Toolmakers who build press tools need a small threaded nitrogen gas spring cylinder that lifts the strip, or pushes a finished part off the punch. It screws into a tapped plate from the working face. The toolmaker sets its height there with a key, and the setting must hold while the press runs. Nothing but the moving rod has to stand above the plate, and the strip drags lightly across the rod's end.

The toolroom recharges the cylinder with its own nitrogen set but doesn't repair it. A badly set tool may close flat onto the cylinder's front face, and a stuck part may let the rod go suddenly. In neither case may anything burst or fly out.

The maker is a precision turning shop. It has no tooling for its own seals or bearings, so these must be catalogue sizes. Assembly is by hand.

| Item | Target or limit |
|---|---|
| Yearly volume | 10,000 |
| Plate | 20 mm thick, tapped through M16 x 1.5, 6H (core 14.4 mm); everything enters from the front |
| Height setting | Front face from flush to 10 mm proud |
| Setting key | Hollow 10 mm hexagon, bored 7 mm, 35 mm deep |
| Depth behind the front face | 80 mm at most |
| Working stroke | 20 mm at least |
| Starting force | 100 N at least as delivered; 350 N at least by recharging |
| Force at end of a slow stroke | 1.8 times the start at most |
| Charging adapter | M6, 5 mm of thread, seals on a flat face up to 8 mm across, 150 bar at most |
| Duty | 100 strokes a minute, 1.6 m/s, 0 to 80 °C |
| Strength | No yield of the pressure walls at twice the highest working pressure |

The designer's answer:

### What the gas has to do

350 N from 150 bar (15 MPa) needs a section of at least 23.3 mm², a 5.5 mm circle. The key's 7 mm bore sets the upper limit. I take a 6 mm rod, finished to 5.98 mm, with a section of 28.1 mm². At 40 bar it gives 28.1 x 4 = 112 N, and at 150 bar 421 N.

I give it 22 mm of stroke and leave the tip 1 mm proud at the end. That displaces 28.1 x 22 = 618 mm³. A chamber of 1.64 cm³ then raises the force by 1.64 / (1.64 - 0.62) = 1.6 times in a slow stroke.

The worst pressure comes from a 150 bar charge, a fast stroke and 80 °C. Dense nitrogen is stiffer than an ideal gas, so I design for 480 bar, an estimate still to be tested. On the rod that is 48 x 28.1 = 1,350 N.

### Choices that shape the cylinder

| Choice | Alternative | Why it loses |
|---|---|---|
| Gas on both sides of the rod's collar; one seal on the rod | Sealed piston in the 8.5 mm bore, body at the full 80 mm | 20 mm of stroke sweeps 1.13 of about 2.2 cm³: the force rises 2.1 times |
| 6 mm rod | 5 mm | 19.6 x 15 = 295 N at the highest charge |
| | 8 mm | Doesn't enter the key |
| Threaded head screwed onto a plain tube | One-piece body | The seal's seat lies 55 mm down from the rear, not 21 mm, and the rod's stop becomes a loose insert with its own fixing |
| Plastic ring in the mounting thread | Locknut | No thread stands in front when the face is flush, and the rear can't be reached |

### Fitting through a 14.4 mm hole

The tube is 13.5 mm across and clears the plate's thread core by 0.45 mm a side. The head carries 35 mm of M16 x 1.5, and the whole body is 69 mm long.

Head and tube join on M12 x 0.75. This leaves the head a wall of 1.03 mm between the two threads, and the tube 1.2 mm at its thread relief. An O-ring on the tube's nose lies ahead of the joint, so gas never reaches the head's thin wall. The plug at the rear is sealed ahead of its M11 x 0.75 thread in the same way.

Gas stresses the tube's relief more than any other wall: 10.9 mm outside, 8.5 mm inside. At 480 bar the hoop stress at its bore is 48 x (5.45² + 4.25²) / (5.45² - 4.25²) = 197 MPa. At twice the pressure, hoop stress plus pressure make 490 MPa. Quenched and tempered 42CrMo4 yields at about 750 MPa.

Gas parts the head joint with 48 x 78.5 = 3.8 kN. Tightening to 10 N m should clamp it with about 5.9 kN. The plug sees 3.4 kN against about 4 kN from 7 N m. Both clamp loads depend on friction, which can use up the plug's margin, so they must be measured on joints wet with adhesive before release. Adhesive only locks the threads.

### Guiding, stopping and braking the rod

A dry-running bush in the head and a split guide ring on the collar sit 15 mm apart. With the rod out, a side force at the tip loads the bush 3.3 times and the ring 2.3 times. The tip is a half-round dome, so the strip slides over it.

The collar stops on a cone inside the tube, over 17 mm². The rod can travel 24 mm but stands out only 23 mm, so a flat tool meets the head before the rod meets the plug.

A full stroke stores about (112 + 180) / 2 x 0.022 = 3.2 J as delivered, and (507 + 1,350) / 2 x 0.022 = 20.4 J in a fast one at the highest charge and 80 °C, where the starting force is 421 x 353 / 293 = 507 N. If the rod is let go, gas ahead of the collar must squeeze through the guide ring's gap. I estimate that this holds the rod to 8 m/s and 0.3 J, still to be tested.

### Keeping 480 bar behind rubber

The polyurethane U-cup is rated to 500 bar only on a back-up ring. That is just 4% above an estimate, so the peak pressure has to be measured first. A bronze ring, bored 6.03 mm, leaves at most 0.05 mm beside the rod. The O-rings on the tube and plug have no back-up rings; their spigots have only 0.03 mm of play on the diameter in H7 bores.

### Charging through an M6 port

Supply pressure lifts a spring-loaded poppet by 0.8 mm. When the line is vented, the spring shuts it and the charge squeezes its O-ring by 20%, until the metal faces meet. A port screw then seats on the throat's edge as a second seal. The poppet's tip stays inside the 2.5 mm throat, 0.3 mm from the screw.

The retainer is pressed into the plug with 0.01 mm of fit, which loads the wall with about 81 MPa. At 80 °C the brass has outgrown the steel by 0.003 mm, and the load is 105. At twice the highest pressure the gas adds 96. In a wall 9.47 mm outside and 6.2 mm inside, hoop stress plus pressure come to 3.5 times the load: 3.5 x (105 + 96) = 700 MPa. A fit of 0.03 mm would alone make 850, past the steel's yield. Turning alone can't hold so light a fit, so plugs and retainers are gauged and paired for 0.006 to 0.011 mm; the tightest pair reaches 3.5 x (113 + 96) = 730 MPa. The plug's O-ring groove ends where the retainer's grip begins; over the grip it would thin the wall to 0.9 mm and raise the 700 to about 870.

The lightest pair grips with only about 49 MPa x 35 mm² x 0.1 = 170 N. If 150 bar is let suddenly into an empty chamber, it can push the retainer with up to 15 x 30 = 450 N. The retainer must therefore be screwed in, not pressed, which also spares the wall; the model doesn't have this yet.

### Pieces, materials and processes

| Piece | Material | Process | What it asks of the shape |
|---|---|---|---|
| Head | 42CrMo4, blackened | Turned, socket broached | Bush seat and seal bore open to the rear, for one chucking; undercut for the broach |
| Tube | 42CrMo4, blackened | Turned, bored, reamed | Bores that step down from the rear |
| Base plug | 42CrMo4, blackened | Turned, tapped, notches milled | Drilled past the tap |
| Rod | 42CrMo4 | Turned, ground, nitrided, lapped | Nearly all stock off before nitriding |
| Back-up ring | Bronze CuAl10 | Turned | Rim and bore in one chucking |
| Poppet, retainer, port screw | Brass C360 | Turned; retainer drilled, screw broached | Short overhangs |
| Valve spring | Stainless steel 304 | Coiled | Clear of solid at full lift |
| Lock ring | PA6 | Injection moulded | Even section, flat parting |

Bought in catalogue sizes: bush 6 x 8 x 6, guide ring 8.5 x 5.5, U-cup 6 x 10 x 3, wiper 6 x 10 x 2, and three nitrile O-rings of 1 mm cord.

### Building it from the rear

1. Press the bush into the head, then add the back-up ring and the oiled seal from behind. Snap the wiper in from the front.
2. Put the O-ring on the tube's nose and screw tube and head together with adhesive.
3. Spring the guide ring into the collar and push the rod in from the rear, dome first, so that no edge meets the seal.
4. Fit the poppet with its O-ring, the spring and the retainer into the plug, test the valve, add the plug's O-ring and screw the plug in with adhesive.
5. Once the adhesive has set, add 0.03 cm³ of oil through the valve, charge, and test for leaks and force.
6. Fit the port screw and snap on the lock ring.

### Check against the brief

| Target | Verdict |
|---|---|
| 10,000 a year | Suits turning and one small mould; not costed |
| Enters the M16 x 1.5 hole from the front | Met: tube 13.5 mm |
| Flush to 10 mm proud | Met: the lock ring, 16.2 mm from the front, stays in the 20 mm plate at both ends |
| Hollow key | Met: rod 5.98 mm, reaching 28 mm into the key |
| Depth 80 mm | Met: 69 mm |
| Stroke 20 mm | Met: 22 mm |
| 100 N and 350 N | Met by calculation: 112 N at 40 bar, 421 N at 150 bar. At 0 °C the 112 N fall to 112 x 273 / 293 = 104 N, less the seal's friction, still to be measured |
| Force rise 1.8 | Met by calculation at 40 bar: 1.6. To be tested at 150 bar: an estimated 1.7 leaves little margin |
| M6 adapter | Met: 5 mm of full thread, face clear to 8 mm |
| Setting holds in service | To be tested |
| Speed, strokes and temperature | To be tested with a strip dragging across the tip, seal life above all, then the bush's wear |
| No yield at twice the pressure | Met by calculation in the tube: 490 MPa against about 750. Not shown in the plug, whose wall the pressed-in retainer also stretches: up to 730 MPa, on an estimated pressure. It needs the screwed-in retainer. To be tested before release: the plug's strength, and the hold on the retainer during charging |
| Tool closes on the front face | Missed, and to be tested once the plug has its relief: 1 mm of rod travel is left, but the tool lands on a rim of only 18 mm², which yields at 18 x 750 = 13,500 N, far less than a press gives |
| Rod suddenly released | To be tested at the highest charge and 80 °C, right after a fast stroke |

One weak spot I don't accept: a punch small enough to enter the key socket can drive the rod into the plug, and so can a tool that crushes the front rim by over 1 mm. Here the brief's demand that nothing bursts is missed. Before release the plug needs what the model that follows lacks: a relief, its opening load tested, that lets the gas out before the plug's thread or wall gives way. Still to be worked out are which part of the plug yields to the rod, how the gas then gets past the O-ring or the valve, and an opening load that the gas alone never reaches.

Weak spots I accept:

- In a fast stroke the force about doubles, and rises about 2.5 times at the highest charge.
- Side load is multiplied at the bush, so apart from the strip's light drag the rod must be loaded squarely.
- If the front face is set below the plate's surface, the lock ring can leave the thread.
- The glued joints rule out new seals; a worn cylinder is emptied and scrapped.

design.py (build123d, millimetres) builds the pieces and their assembly, and ends with product, the parts list, where each made piece names the folder of its shop programs. Its other words: bodies: what moves as one, the first standing still; joins: how the copies of a body hold; joints: a tree, each at 0 in the pose drawn; holds_by: the pair that keeps a setting, or hand, or load; flexible: thin and springy; stops: copies that meet at the end of a range; springs: their two ends; order: each copy with the way it comes from, and how far; show: about six seconds of the product at work; stands: false if it is held, hung or bolted down; mounted: what a wall, door or bench holds; comes_out: pulls right out; part_of: the larger machine; yearly: how many are made in a year; spec: the ratings, loads, sizes and flows of such a product; fills: oil, gas, sand, potting or vacuum in a vessel, not drawn.

FILE: design.py
"""Threaded nitrogen gas spring (ejector) for press tools, M16 x 1.5. Every piece is built about its own z axis, tip toward +z."""
from math import radians, tan

from build123d import *


# Outside
MOUNT_D, MOUNT_PITCH, HEAD_L = 16, 1.5, 35  # ISO 261 M16 x 1.5 class 6g, into a 6H hole in the tool's plate
CREST_D = MOUNT_D - 0.1  # the whole profile lies at the middle of its class
MOUNT_DEPTH, MOUNT_ROOT, MOUNT_ANGLE = 0.92, 0.25, 60  # its groove: depth, width at the root, included angle
TUBE_D, TUBE_L = 13.5, 34
ROD_D, STROKE, RESERVE = 6, 22, 1  # the tip stands proud by the reserve at full stroke
OVERTRAVEL = 1  # the tip can sink this far under the nose before the rod bottoms
BODY_L, STAND_OUT = TUBE_L + HEAD_L, STROKE + RESERVE
TRAVEL = STAND_OUT + OVERTRAVEL
NOSE_CHAMFER, REAR_CHAMFER = 1.3, 1
BASE_CHAMFER = 0.5
HEX_AF, HEX_DEPTH, HEX_TURN = 10.1, 5, 15  # ISO 4762 socket for a hollow 10 mm hexagon key
SINK_D, SINK_ANGLE = 12.4, 120
LOCK_AT, LOCK_W, LOCK_D = 16.2, 1.5, 15.5  # thread lock, its middle from the nose
LOCK_PLAY, LOCK_ROUND, LOCK_GAP, LOCK_TURN = 0.2, 0.3, 2, 35  # the gap lets the ring spring over the thread
LOCK_ROOT = 13.4  # straight-knurled: the plate's thread presses the ring into the teeth, so that it turns with the head

# Fits and edges
RUN, PRESS = 0.02, 0.01  # on the diameter; the rod is 6 f7, as its bush and seal ask
SPIGOT_PLAY = 0.03  # on the diameter, in an H7 bore: the gap behind each O-ring, too narrow for it to extrude
BREAK, LEAD_ANGLE, THREAD_CHAMFER = 0.2, 25, 0.5
POINT_ANGLE = 59  # half of a drill's point
CORD, GLAND_DEPTH, GLAND_W, LAND = 1, 0.75, 1.5, 0.8  # static O-rings, squeezed 25%
TUBE_RING, PLUG_RING = 8.5, 8  # their bores
FINE, RUN_OUT = 0.75, 1.2  # pitch of the two closing threads, and plain core beyond them

# Gas: 40 bar on the rod gives 112 N; the stroke takes 0.62 of 1.64 cm3, so the force rises 1.6 times.
# The highest charge, 150 bar, rises to 260 bar in a slow stroke, 375 in a fast one, and nearly 480 in a fast one at 80 C.
FORCE, CHARGE_MAX, PEAK_BAR, FORCE_MAX, GAS_LITRES, OIL_LITRES = 112, 150, 480, 1350, 0.00164, 0.00003

# Inside the head, depths from the nose
PILOT_D, CHIP_D, CHIP_W = 10.2, 11.8, 0.8  # the hexagon ends in an undercut, where the broach's chips fall free
WIPER_D, WIPER_H, WIPER_LIP, WIPER_AT, WIPER_MOUTH = 10, 2, 1, 8.2, 9.4  # the wiper slides down a cone and snaps behind its mouth
BUSH_D, BUSH_L, BUSH_LEAD, BUSH_JOINT = 8, 6, 0.6, 0.15  # ISO 3547 wrapped bush in an H7 seat
BACKUP_AT, BACKUP_T, BACKUP_D, BACKUP_BORE = 14.3, 1.2, 9.95, 6.03
SEAL_D, SEAL_H, SEAL_ROOM, LIP_GRIP = 10, 3, 3.3, 0.15

# Joint of head and tube, M12 x 0.75, from the shoulder between them, tightened to 10 N m; it lies behind the O-ring, out of the gas
JOINT_D, JOINT_CORE, JOINT_L, JOINT_MOUTH, RELIEF_D = 12, 11.2, 10.3, 12.2, 10.9

# Inside the tube, heights from the base
SEAL_Z = BODY_L - BACKUP_AT - BACKUP_T
TUBE_TOP, NOSE_D = SEAL_Z - SEAL_ROOM, SEAL_D - SPIGOT_PLAY
TUBE_GLAND_Z, NOSE_Z = TUBE_TOP - LAND - GLAND_W / 2, TUBE_L + JOINT_L + RUN_OUT
BORE_D, BORE_DRILL, LIP_D, STOP_Z = 8.5, 8.3, 6.6, 45.5  # the bore is reamed H7; the drill's point leaves the rod's stop
REAMED_Z = STOP_Z - 0.7
PLUG_D, PLUG_CORE, PLUG_DEPTH, PLUG_BORE = 11, 10.2, 10.5, 9.5  # M11 x 0.75
SKIRT_D, SKIRT_DEPTH = 11.2, 3.5  # room for the plug's key

# Rod collar and its guide ring
COLLAR_D, COLLAR_T, COLLAR_CHAMFER, HEEL_D, HEEL_T = 8.1, 1.7, 0.4, 7.6, 0.8
BAND_BORE, BAND_W, BAND_GAP, BAND_PLAY, BAND_SIDE_PLAY = 5.5, 2.4, 2.5, 0.04, 0.1
COLLAR_L = COLLAR_T + BAND_W + BAND_SIDE_PLAY + HEEL_T
UNDERCUT_D, UNDERCUT_L, UNDERCUT_R = 5.9, 2.5, 0.6
HOLLOW_D, HOLLOW_L = 3, 16  # more room for gas
ROD_L = BODY_L + STAND_OUT - STOP_Z  # collar to tip

# Base plug and filling valve
PLUG_L = STOP_Z - COLLAR_L - TRAVEL  # its end is the rod's inner stop
PLUG_SEAT, PLUG_LAND, PLUG_THREAD_FROM, PLUG_THREAD_TO = (PLUG_BORE - BORE_D) / 2, 2, 2.5, 10.3  # tightened to 7 N m on a 90 degree seat
PLUG_GLAND_Z = PLUG_L - PLUG_LAND - GLAND_W / 2  # the groove ends where the retainer's grip on the wall begins
NOTCHES, NOTCH_W, NOTCH_CIRCLE, NOTCH_DEPTH, NOTCH_TURN = 4, 1.6, 9.6, 2.2, 45  # for a pin key, outside the adapter's sealing face
PORT_D, PORT_PITCH, PORT_CORE, PORT_CORE_DEPTH = 6, 1, 5, 8  # M6 port for the charging adapter
PORT_DEPTH = 6.5  # a bottoming tap leaves 5 of full thread
THROAT_D, SEAT_D, SEAT_Z, SEAT_DEPTH, POCKET_D = 2.5, 4.4, 9.5, 0.8, 5.6  # the charge squeezes the valve's O-ring, by 20% at most
FLOOR_Z = SEAT_Z + SEAT_DEPTH
TIP_D, BEAD_D, BEAD_L, NECK_D = 1.2, THROAT_D - SPIGOT_PLAY, 0.4, 2
POPPET_D, POPPET_T, GUIDE_D, TAIL_D, TAIL_L, LIFT = 5, 0.8, 2.2, 1.5, 2, 0.8
SPRING_D, SPRING_WIRE, SPRING_COILS, SPRING_FREE, SPRING_L = 3, 0.3, 4, 4.8, 3.2
GUIDE_TOP = POPPET_T + SPRING_L - LIFT
RETAINER_D, RETAINER_T, RETAINER_Z = 6.2, 2, FLOOR_Z + POPPET_T + SPRING_L
TAIL_HOLE, VENT_D, VENT_CIRCLE, VENTS = 1.6, 1, 4, 2

# Port screw
SCREW_L, SCREW_THREAD_L, SCREW_NOSE_D, SCREW_TIP_D, SCREW_CONE = 7.8, 4.3, 4.6, 2, 60  # its length to the throat's edge; half its cone
KEY_AF, KEY_DEPTH, KEY_PILOT, KEY_PILOT_DEPTH = 3.05, 2.5, 3.1, 3.3  # socket for a 3 mm hexagon key

CUT = Mode.SUBTRACT


def disc(d, z0, z1, mode=Mode.ADD):
    """A round step of diameter d between two heights."""
    with Locations((0, 0, (z0 + z1) / 2)):
        Cylinder(d / 2, abs(z1 - z0), mode=mode)


def rim(piece, d, z):
    """The round edge of diameter d at height z."""
    return [e for e in piece.edges().filter_by(GeomType.CIRCLE) if abs(2 * e.radius - d) + abs(e.arc_center.Z - z) < 0.001]


def lead(large, small, angle=LEAD_ANGLE):
    """Length of a cone from one diameter to the other, at that angle to the axis."""
    return (large - small) / 2 / tan(radians(angle))


def taper(large, small, z, angle=LEAD_ANGLE, mode=CUT, way=1):
    """That cone, narrowing from height z: upward, or downward if way is -1."""
    with Locations(Location((0, 0, z), (0 if way > 0 else 180, 0, 0))):
        Cone(large / 2, small / 2, lead(large, small, angle), align=(Align.CENTER, Align.CENTER, Align.MIN), mode=mode)


def gland(bore, z):
    """Cuts the groove for an O-ring that seals in that bore."""
    with BuildSketch(Plane.XZ) as section, Locations((bore / 2 - GLAND_DEPTH, z)):
        Rectangle(CORD, GLAND_W, align=(Align.MIN, Align.CENTER))
    revolve(section.sketch, Axis.Z, mode=CUT)


def thread_turn():
    """One right-hand turn of the mounting thread's groove, rising from z = 0."""
    root, height = CREST_D / 2 - MOUNT_DEPTH, MOUNT_DEPTH + 0.1
    mouth = MOUNT_ROOT + 2 * height * tan(radians(MOUNT_ANGLE / 2))
    with BuildPart() as groove:
        with BuildLine() as path:
            Helix(MOUNT_PITCH, MOUNT_PITCH, root)
        with BuildSketch(Plane.XZ):
            Polygon((root, -MOUNT_ROOT / 2), (root + height, -mouth / 2), (root + height, mouth / 2), (root, MOUNT_ROOT / 2), align=None)
        sweep(path=path.line, is_frenet=True)
    return groove.part


def make_head():
    """Origin: the nose."""
    groove = thread_turn()
    with BuildPart() as head:
        disc(CREST_D, -HEAD_L, 0)
        chamfer(rim(head, CREST_D, 0), NOSE_CHAMFER)
        chamfer(rim(head, CREST_D, -HEAD_L), REAR_CHAMFER)
        with BuildSketch(Plane.XZ), Locations((LOCK_ROOT / 2, -LOCK_AT)):
            Rectangle(MOUNT_D, LOCK_W, align=(Align.MIN, Align.CENTER))
        revolve(axis=Axis.Z, mode=CUT)
        CounterSinkHole(PILOT_D / 2, SINK_D / 2, HEX_DEPTH, SINK_ANGLE)
        with BuildSketch():
            RegularPolygon(HEX_AF / 2, 6, major_radius=False)
        extrude(amount=-HEX_DEPTH, mode=CUT)
        disc(CHIP_D, -HEX_DEPTH, CHIP_W - HEX_DEPTH, CUT)
        taper(PILOT_D, WIPER_MOUTH, -HEX_DEPTH, way=-1)
        disc(WIPER_MOUTH, -WIPER_AT, 0, CUT)
        disc(WIPER_D, -WIPER_AT, WIPER_H - WIPER_AT, CUT)
        Hole(BUSH_D / 2)
        disc(SEAL_D, -HEAD_L, -BACKUP_AT, CUT)
        disc(JOINT_CORE, -HEAD_L, NOSE_Z - BODY_L, CUT)
        taper(JOINT_CORE, SEAL_D, NOSE_Z - BODY_L)
        disc(JOINT_D, -HEAD_L, JOINT_L - HEAD_L, CUT)
        taper(JOINT_MOUTH, JOINT_D, -HEAD_L, 45)
        chamfer(rim(head, BUSH_D, -BACKUP_AT), BREAK)
        for turn in range(int(HEAD_L / MOUNT_PITCH) + 2):
            with Locations((0, 0, -turn * MOUNT_PITCH)):
                add(groove, mode=CUT)
    return head.part


def make_tube():
    """Origin: the base."""
    with BuildPart() as tube:
        disc(TUBE_D, 0, TUBE_L)
        disc(RELIEF_D, TUBE_L, NOSE_Z)
        disc(JOINT_D, TUBE_L + GLAND_W, TUBE_L + JOINT_L)
        taper(RELIEF_D, NOSE_D, NOSE_Z, mode=Mode.ADD)
        disc(NOSE_D, NOSE_Z, TUBE_TOP)  # centres the tube in the rod seal's bore, and keeps the seal there
        chamfer(rim(tube, TUBE_D, 0), BASE_CHAMFER)
        chamfer(rim(tube, JOINT_D, TUBE_L + JOINT_L), THREAD_CHAMFER)
        chamfer(rim(tube, NOSE_D, TUBE_TOP), BREAK)
        gland(SEAL_D, TUBE_GLAND_Z)
        Hole(LIP_D / 2)
        point_z = STOP_Z - lead(BORE_DRILL, COLLAR_D, POINT_ANGLE)
        taper(BORE_DRILL, LIP_D, point_z, POINT_ANGLE)  # the rod's stop
        disc(BORE_DRILL, 0, point_z, CUT)
        disc(BORE_D, 0, REAMED_Z, CUT)  # gas chamber
        taper(PLUG_BORE, BORE_D, PLUG_L - PLUG_SEAT, 45)  # the plug's seat, which also leads the guide ring in
        disc(PLUG_BORE, 0, PLUG_L - PLUG_SEAT, CUT)
        disc(PLUG_CORE, 0, PLUG_DEPTH + RUN_OUT, CUT)
        taper(PLUG_CORE, PLUG_BORE, PLUG_DEPTH + RUN_OUT)
        disc(PLUG_D, 0, PLUG_DEPTH, CUT)
        disc(SKIRT_D, 0, SKIRT_DEPTH, CUT)
    return tube.part


def make_base_plug():
    """Origin: the base. It lies flush inside the tube"""
    spigot_d = PLUG_BORE - SPIGOT_PLAY
    with BuildPart() as plug:
        disc(PLUG_D, 0, PLUG_THREAD_TO)
        disc(spigot_d, PLUG_THREAD_TO, PLUG_L)
        chamfer(rim(plug, PLUG_D, 0), BREAK)
        chamfer(rim(plug, PLUG_D, PLUG_THREAD_TO), THREAD_CHAMFER)
        chamfer(rim(plug, spigot_d, PLUG_L), (spigot_d - BORE_D) / 2)  # seats in the tube
        gland(PLUG_BORE, PLUG_GLAND_Z)
        Hole(THROAT_D / 2)
        disc(PORT_CORE, 0, PORT_CORE_DEPTH, CUT)
        disc(PORT_D, 0, PORT_DEPTH, CUT)
        disc(SEAT_D, SEAT_Z, PLUG_L, CUT)
        disc(POCKET_D, FLOOR_Z, PLUG_L, CUT)
        disc(RETAINER_D, RETAINER_Z, PLUG_L, CUT)
        chamfer(rim(plug, RETAINER_D, PLUG_L), BREAK)
        with BuildSketch(), PolarLocations(NOTCH_CIRCLE / 2 + NOTCH_W, NOTCHES, NOTCH_TURN):
            SlotCenterToCenter(2 * NOTCH_W, NOTCH_W)
        extrude(amount=NOTCH_DEPTH, mode=CUT)
    return plug.part


def make_rod():
    """Origin: the rim of the collar's stop cone."""
    r, neck, root = (ROD_D - RUN) / 2, UNDERCUT_D / 2, lead(COLLAR_D, UNDERCUT_D, POINT_ANGLE)
    with BuildPart() as rod:
        with BuildSketch(Plane.XZ) as section:
            with BuildLine():
                Polyline((0, ROD_L), (0, -COLLAR_T), (COLLAR_D / 2, -COLLAR_T), (COLLAR_D / 2, 0), (neck, root),
                         (neck, UNDERCUT_L - lead(2 * r, UNDERCUT_D)), (r, UNDERCUT_L), (r, ROD_L - r))
                CenterArc((0, ROD_L - r), r, 0, 90)
            make_face()
            fillet(section.vertices().sort_by_distance((neck, root, 0))[0], UNDERCUT_R)
        revolve(axis=Axis.Z)
        disc(BAND_BORE, -COLLAR_L, -COLLAR_T)  # groove for the guide ring
        disc(HEEL_D, -COLLAR_L, HEEL_T - COLLAR_L)
        chamfer(rim(rod, COLLAR_D, -COLLAR_T), COLLAR_CHAMFER)  # leads the gas round to the ring's gap
        chamfer(rim(rod, HEEL_D, -COLLAR_L), BREAK)
        disc(HOLLOW_D, -COLLAR_L, HOLLOW_L - COLLAR_L, CUT)
        taper(HOLLOW_D, 0, HOLLOW_L - COLLAR_L, POINT_ANGLE)
    return rod.part


def make_guide_ring():
    """The rod's second bearing. Its gap lets the gas past the collar, and brakes a rod that is suddenly let go"""
    with BuildPart() as ring:
        disc(BORE_D - BAND_PLAY, -BAND_W / 2, BAND_W / 2)
        chamfer(ring.edges().filter_by(GeomType.CIRCLE), BREAK)
        Hole(BAND_BORE / 2)
        with Locations((0, BORE_D / 2)):
            Box(BAND_GAP, BORE_D, BAND_W, mode=CUT)
    return ring.part


def make_guide_bush():
    """Steel strip lined with bronze and PTFE, which runs dry; its rear end on z = 0"""
    with BuildPart() as bush:
        disc(BUSH_D, 0, BUSH_L)
        chamfer(bush.edges().filter_by(GeomType.CIRCLE), BUSH_LEAD, BREAK, reference=bush.faces().filter_by(GeomType.CYLINDER)[0])
        Hole(ROD_D / 2)
        chamfer(rim(bush, ROD_D, 0) + rim(bush, ROD_D, BUSH_L), BREAK)
        with Locations((0, BUSH_D / 2, BUSH_L / 2)):
            Box(BUSH_JOINT, BUSH_D, BUSH_L, mode=CUT)
    return bush.part


def make_back_up_ring():
    """Origin: its seat in the head. It centres itself on the rod, and closes the gap behind the seal's heel"""
    with BuildPart() as ring:
        disc(BACKUP_D, -BACKUP_T, 0)
        chamfer(rim(ring, BACKUP_D, 0), BREAK)
        Hole(BACKUP_BORE / 2)
    return ring.part


def make_valve_poppet():
    """Origin: the head's underside. The bead carries the O-ring off its seat; the tip stays inside the throat"""
    with BuildPart() as poppet:
        disc(POPPET_D, 0, POPPET_T)
        disc(NECK_D, -SEAT_DEPTH, 0)
        disc(BEAD_D, -SEAT_DEPTH - BEAD_L, -SEAT_DEPTH)
        taper(BEAD_D, TIP_D, -SEAT_DEPTH - BEAD_L, 45, Mode.ADD, way=-1)
        disc(GUIDE_D, POPPET_T, GUIDE_TOP)
        disc(TAIL_D, GUIDE_TOP, GUIDE_TOP + TAIL_L)
        chamfer(rim(poppet, TAIL_D, GUIDE_TOP + TAIL_L), BREAK)
    return poppet.part


def make_valve_retainer():
    """Origin: the spring's seat. It is pressed into the plug, and lies under the plug's end"""
    with BuildPart() as retainer:
        disc(RETAINER_D + PRESS, 0, RETAINER_T)
        Hole(TAIL_HOLE / 2)
        chamfer(rim(retainer, RETAINER_D + PRESS, 0), BREAK)
        with PolarLocations(VENT_CIRCLE / 2, VENTS):
            Hole(VENT_D / 2)
    return retainer.part


def make_port_screw():
    """Origin: the socket's mouth. Its cone seats on the throat's edge as a second seal, short of the poppet"""
    cone_z = SCREW_L - lead(SCREW_NOSE_D, THROAT_D, SCREW_CONE)
    with BuildPart() as screw:
        disc(PORT_D, 0, SCREW_THREAD_L)
        chamfer(screw.edges().filter_by(GeomType.CIRCLE), THREAD_CHAMFER)
        disc(SCREW_NOSE_D, SCREW_THREAD_L, cone_z)
        taper(SCREW_NOSE_D, SCREW_TIP_D, cone_z, SCREW_CONE, Mode.ADD)
        disc(KEY_PILOT, 0, KEY_PILOT_DEPTH, CUT)
        taper(KEY_PILOT, 0, KEY_PILOT_DEPTH, POINT_ANGLE)
        with BuildSketch():
            RegularPolygon(KEY_AF / 2, 6, major_radius=False)
        extrude(amount=KEY_DEPTH, mode=CUT)
    return screw.part


def make_valve_spring():
    with BuildPart() as spring:
        disc(SPRING_D, 0, SPRING_L)
        Hole(SPRING_D / 2 - SPRING_WIRE)
    return spring.part


def make_lock_ring():
    half = (LOCK_W - LOCK_PLAY) / 2
    with BuildPart() as ring:
        disc(LOCK_D, -half, half)
        fillet(ring.edges().filter_by(GeomType.CIRCLE), LOCK_ROUND)
        Hole(LOCK_ROOT / 2)
        with Locations((0, LOCK_D / 2)):
            Box(LOCK_GAP, LOCK_D, LOCK_W, mode=CUT)
    return ring.part


def make_rod_seal():
    """U-cup: heel on z = 0, lips toward the gas at -z, drawn with their grip"""
    inner, outer, h = ROD_D / 2, SEAL_D / 2, SEAL_H
    middle, wall = (inner + outer) / 2, outer - inner
    with BuildPart() as seal:
        with BuildSketch(Plane.XZ):
            Polygon((inner, 0), (inner, -h / 2), (inner - LIP_GRIP, -0.8 * h), (inner + 0.1 * wall, -h), (middle - 0.2 * wall, -h), (middle, -h / 2),
                    (middle + 0.2 * wall, -h), (outer - 0.1 * wall, -h), (outer + LIP_GRIP, -0.8 * h), (outer, -h / 2), (outer, 0), align=None)
        revolve(axis=Axis.Z)
    return seal.part


def make_wiper():
    """Foot on z = 0, lip outward, drawn with its grip"""
    inner, outer, top = ROD_D / 2, WIPER_D / 2, WIPER_H + WIPER_LIP
    wall = outer - inner
    with BuildPart() as wiper:
        with BuildSketch(Plane.XZ):
            Polygon((inner + 0.2 * wall, 0), (outer, 0), (outer, WIPER_H), (inner + 0.45 * wall, WIPER_H), (inner + 0.15 * wall, top),
                    (inner - LIP_GRIP, top), (inner + 0.2 * wall, WIPER_H / 2), align=None)
        revolve(axis=Axis.Z)
    return wiper.part


def make_o_ring(bore):
    """Drawn unsqueezed"""
    with BuildPart() as ring:
        Torus((bore + CORD) / 2, CORD / 2)
    return ring.part


AXIS_Z = CREST_D / 2


def at(height, turn=0):
    """A place on the spring's axis, which lies along +x."""
    return Location((height, 0, AXIS_Z), (0, 90, turn))


def point(height):
    return [height, 0, AXIS_Z]


if __name__ == "__main__":
    assembly = Compound(children=[
        at(BODY_L, HEX_TURN) * make_head(),  # Head-1
        at(0) * make_tube(),  # Tube-1
        at(0) * make_base_plug(),  # Base plug-1
        at(STOP_Z) * make_rod(),  # Rod-1
        at(STOP_Z - COLLAR_T - (BAND_W + BAND_SIDE_PLAY) / 2, 90) * make_guide_ring(),  # Guide ring-1
        at(BODY_L - BACKUP_AT) * make_guide_bush(),  # Guide bush-1
        at(BODY_L - BACKUP_AT) * make_back_up_ring(),  # Back-up ring-1
        at(BODY_L - LOCK_AT, LOCK_TURN) * make_lock_ring(),  # Lock ring-1
        at(FLOOR_Z) * make_valve_poppet(),  # Valve poppet-1
        at(FLOOR_Z + POPPET_T) * make_valve_spring(),  # Valve spring-1
        at(RETAINER_Z) * make_valve_retainer(),  # Valve retainer-1
        at(PORT_CORE_DEPTH - SCREW_L) * make_port_screw(),  # Port screw-1
        at(SEAL_Z) * make_rod_seal(),  # Rod seal-1
        at(BODY_L - WIPER_AT) * make_wiper(),  # Wiper-1
        at(TUBE_GLAND_Z) * make_o_ring(TUBE_RING),  # Tube O-ring-1
        at(PLUG_GLAND_Z) * make_o_ring(PLUG_RING),  # Plug O-ring-1
        at(SEAT_Z + SEAT_DEPTH / 2) * make_o_ring(NECK_D),  # Valve O-ring-1
    ])


def thread(male, d, pitch, z0, z1):
    return {"male": male, "d": d, "pitch": pitch, "from": [0, 0, z0], "to": [0, 0, z1]}


STEEL = "alloy steel 42CrMo4"  # bar as sold quenched and tempered (+QT), about 30 HRC
BRASS, BRONZE, NITRILE, BLACK = "brass C360", "bronze CuAl10", "rubber NBR 90 Shore A", "blackened steel"
FRONT, REAR = [1, 0, 0], [-1, 0, 0]
UNSCREWED = 10 * 360
product = {
    "name": "Threaded nitrogen gas spring M16 x 1.5",
    "yearly": 10000,
    "pieces": {
        "Head": {"folder": "head", "material": STEEL, "finish": BLACK,
                 "threads": [thread(True, MOUNT_D, MOUNT_PITCH, -HEAD_L, 0), thread(False, JOINT_D, FINE, -HEAD_L, JOINT_L - HEAD_L)]},
        "Tube": {"folder": "tube", "material": STEEL, "finish": BLACK,
                 "threads": [thread(True, JOINT_D, FINE, TUBE_L + GLAND_W, TUBE_L + JOINT_L), thread(False, PLUG_D, FINE, SKIRT_DEPTH, PLUG_DEPTH)]},
        "Base plug": {"folder": "base_plug", "material": STEEL, "finish": BLACK,
                      "threads": [thread(True, PLUG_D, FINE, PLUG_THREAD_FROM, PLUG_THREAD_TO), thread(False, PORT_D, PORT_PITCH, 0, PORT_DEPTH)]},
        "Rod": {"folder": "rod", "material": STEEL, "finish": "polished steel"},
        "Back-up ring": {"folder": "back_up_ring", "material": BRONZE, "finish": "bronze"},
        "Lock ring": {"folder": "lock_ring", "material": "PA6", "finish": "#29272a plastic", "flexible": True},
        "Valve poppet": {"folder": "valve_poppet", "material": BRASS, "finish": "brass"},
        "Valve spring": {"folder": "valve_spring", "material": "stainless steel 304", "finish": "stainless steel"},
        "Valve retainer": {"folder": "valve_retainer", "material": BRASS, "finish": "brass"},
        "Port screw": {"folder": "port_screw", "material": BRASS, "finish": "brass", "threads": [thread(True, PORT_D, PORT_PITCH, 0, SCREW_THREAD_L)]},
        "Guide bush": {"bought": "wrapped composite bush 6 x 8 x 6", "material": "mild steel strip with sintered bronze and PTFE lining",
                       "finish": "tin-plated steel", "grams": 1},
        "Guide ring": {"bought": "piston guide ring 8.5 x 5.5 for a 2.5 groove, split, bronze-filled PTFE", "material": "PTFE", "finish": "brown plastic",
                       "grams": 0.2, "flexible": True},
        "Rod seal": {"bought": "rod seal 6 x 10 x 3, polyurethane U-cup, 400 bar alone, 500 bar on a back-up ring", "material": "rubber PU",
                     "finish": "blue rubber", "grams": 0.15},
        "Wiper": {"bought": "rod wiper 6 x 10 x 2, polyurethane", "material": "rubber PU", "finish": "black rubber", "grams": 0.12},
        "Tube O-ring": {"bought": "ORING 8.5x1", "material": NITRILE},
        "Plug O-ring": {"bought": "ORING 8x1", "material": NITRILE},
        "Valve O-ring": {"bought": "ORING 2x1", "material": NITRILE},
    },
    "bodies": {"body": ["Head-1"], "rod": ["Rod-1", "Guide ring-1"], "poppet": ["Valve poppet-1", "Valve O-ring-1"], "screw": ["Port screw-1"]},
    "joins": [["Tube-1", "Head-1", "glue"], ["Base plug-1", "Tube-1", "glue"],  # the threads carry the load, and the adhesive in them only locks them
              ["Lock ring-1", "Head-1", "snap"], ["Guide bush-1", "Head-1", "press"], ["Valve retainer-1", "Base plug-1", "press"]],
    "joints": [
        {"name": "stroke", "type": "slide", "on": "body", "moves": "rod", "at": point(SEAL_Z), "axis": REAR, "range": [0, TRAVEL],
         "holds_by": "load"},  # the tool pushes the rod in, and the gas returns it and holds it on its stop
        {"name": "valve", "type": "slide", "on": "body", "moves": "poppet", "at": point(FLOOR_Z), "axis": FRONT, "range": [0, LIFT]},
        {"name": "port", "type": "screw", "on": "body", "moves": "screw", "at": point(0), "axis": REAR, "pitch": PORT_PITCH, "range": [0, UNSCREWED],
         "comes_out": True},
    ],
    "stops": [
        {"joint": "stroke", "at": 0, "between": ["Rod-1", "Tube-1"]},
        {"joint": "stroke", "at": TRAVEL, "between": ["Rod-1", "Base plug-1"]},
        {"joint": "valve", "at": 0, "between": ["Valve poppet-1", "Base plug-1"]},
        {"joint": "valve", "at": LIFT, "between": ["Valve poppet-1", "Valve retainer-1"]},
        {"joint": "port", "at": 0, "between": ["Port screw-1", "Base plug-1"]},
    ],
    "springs": [{"copy": "Valve spring-1", "from": ["poppet", point(FLOOR_Z + POPPET_T)], "to": ["body", point(RETAINER_Z)]}],
    "order": [
        {"put": ["Head-1"]},
        {"put": ["Guide bush-1"], "from": REAR, "travel": 30},
        {"put": ["Back-up ring-1"], "from": REAR, "travel": 25},
        {"put": ["Rod seal-1"], "from": REAR, "travel": 25},
        {"put": ["Wiper-1"], "from": FRONT, "travel": 12},
        {"group": "tube", "steps": [{"put": ["Tube-1"]}, {"put": ["Tube O-ring-1"], "from": FRONT, "travel": 4}]},
        {"put": ["@tube"], "from": REAR, "travel": 20},
        {"group": "rod", "steps": [{"put": ["Rod-1"]}, {"put": ["Guide ring-1"], "from": REAR, "travel": 5}]},
        {"put": ["@rod"], "from": REAR, "travel": 95},
        {"group": "poppet", "steps": [{"put": ["Valve poppet-1"]}, {"put": ["Valve O-ring-1"], "from": REAR, "travel": 5}]},
        {"group": "base", "steps": [
            {"put": ["Base plug-1"]},
            {"put": ["@poppet"], "from": FRONT, "travel": 12},
            {"put": ["Valve spring-1"], "from": FRONT, "travel": 10},
            {"put": ["Valve retainer-1"], "from": FRONT, "travel": 6},
            {"put": ["Plug O-ring-1"], "from": FRONT, "travel": 4}]},
        {"put": ["@base"], "from": REAR, "travel": 22},
        {"put": ["Port screw-1"], "from": REAR, "travel": 10},
        {"put": ["Lock ring-1"], "from": FRONT, "travel": 42},
    ],
    "show": [{"move": {"port": UNSCREWED}, "seconds": 0.6}, {"move": {"valve": LIFT}, "seconds": 0.3},
             {"move": {"valve": 0}, "seconds": 0.3}, {"move": {"port": 0}, "seconds": 0.6},
             *2 * [{"move": {"stroke": STROKE}, "seconds": 1.4}, {"move": {"stroke": 0}, "seconds": 0.8}]],
    "fills": [{"in": "Tube-1", "of": "nitrogen", "litres": GAS_LITRES},  # oil, then gas, go in through the valve once the adhesive has set
              {"in": "Tube-1", "of": "mineral oil", "litres": OIL_LITRES}],
    "stands": False, "mounted": ["Head-1"], "part_of": "press tool",
    "spec": {
        "size": [BODY_L + STAND_OUT, CREST_D, CREST_D], "grams": 70,
        "mates": [["Head-1", "M16x1.5"], ["Head-1", "hexagon key 10"], ["Base plug-1", "M6"]],
        "work": [{"drive": "stroke", "by": "fluid", "out": "stroke", "travel": STROKE, "newtons": FORCE}],  # the gas drives the rod itself; force at rest
        "loads": [{"in": "Tube-1", "bar": PEAK_BAR}, {"on": "Rod-1", "newtons": FORCE_MAX, "way": REAR, "at": point(BODY_L + STAND_OUT)}],
        "flows": [{"of": "nitrogen", "bar": CHARGE_MAX, "in": point(1), "out": point(PLUG_L + 5),  # from the port into the chamber
                   "open": {"port": UNSCREWED, "valve": LIFT}, "shut": {"port": UNSCREWED, "valve": 0}}],
    },
}
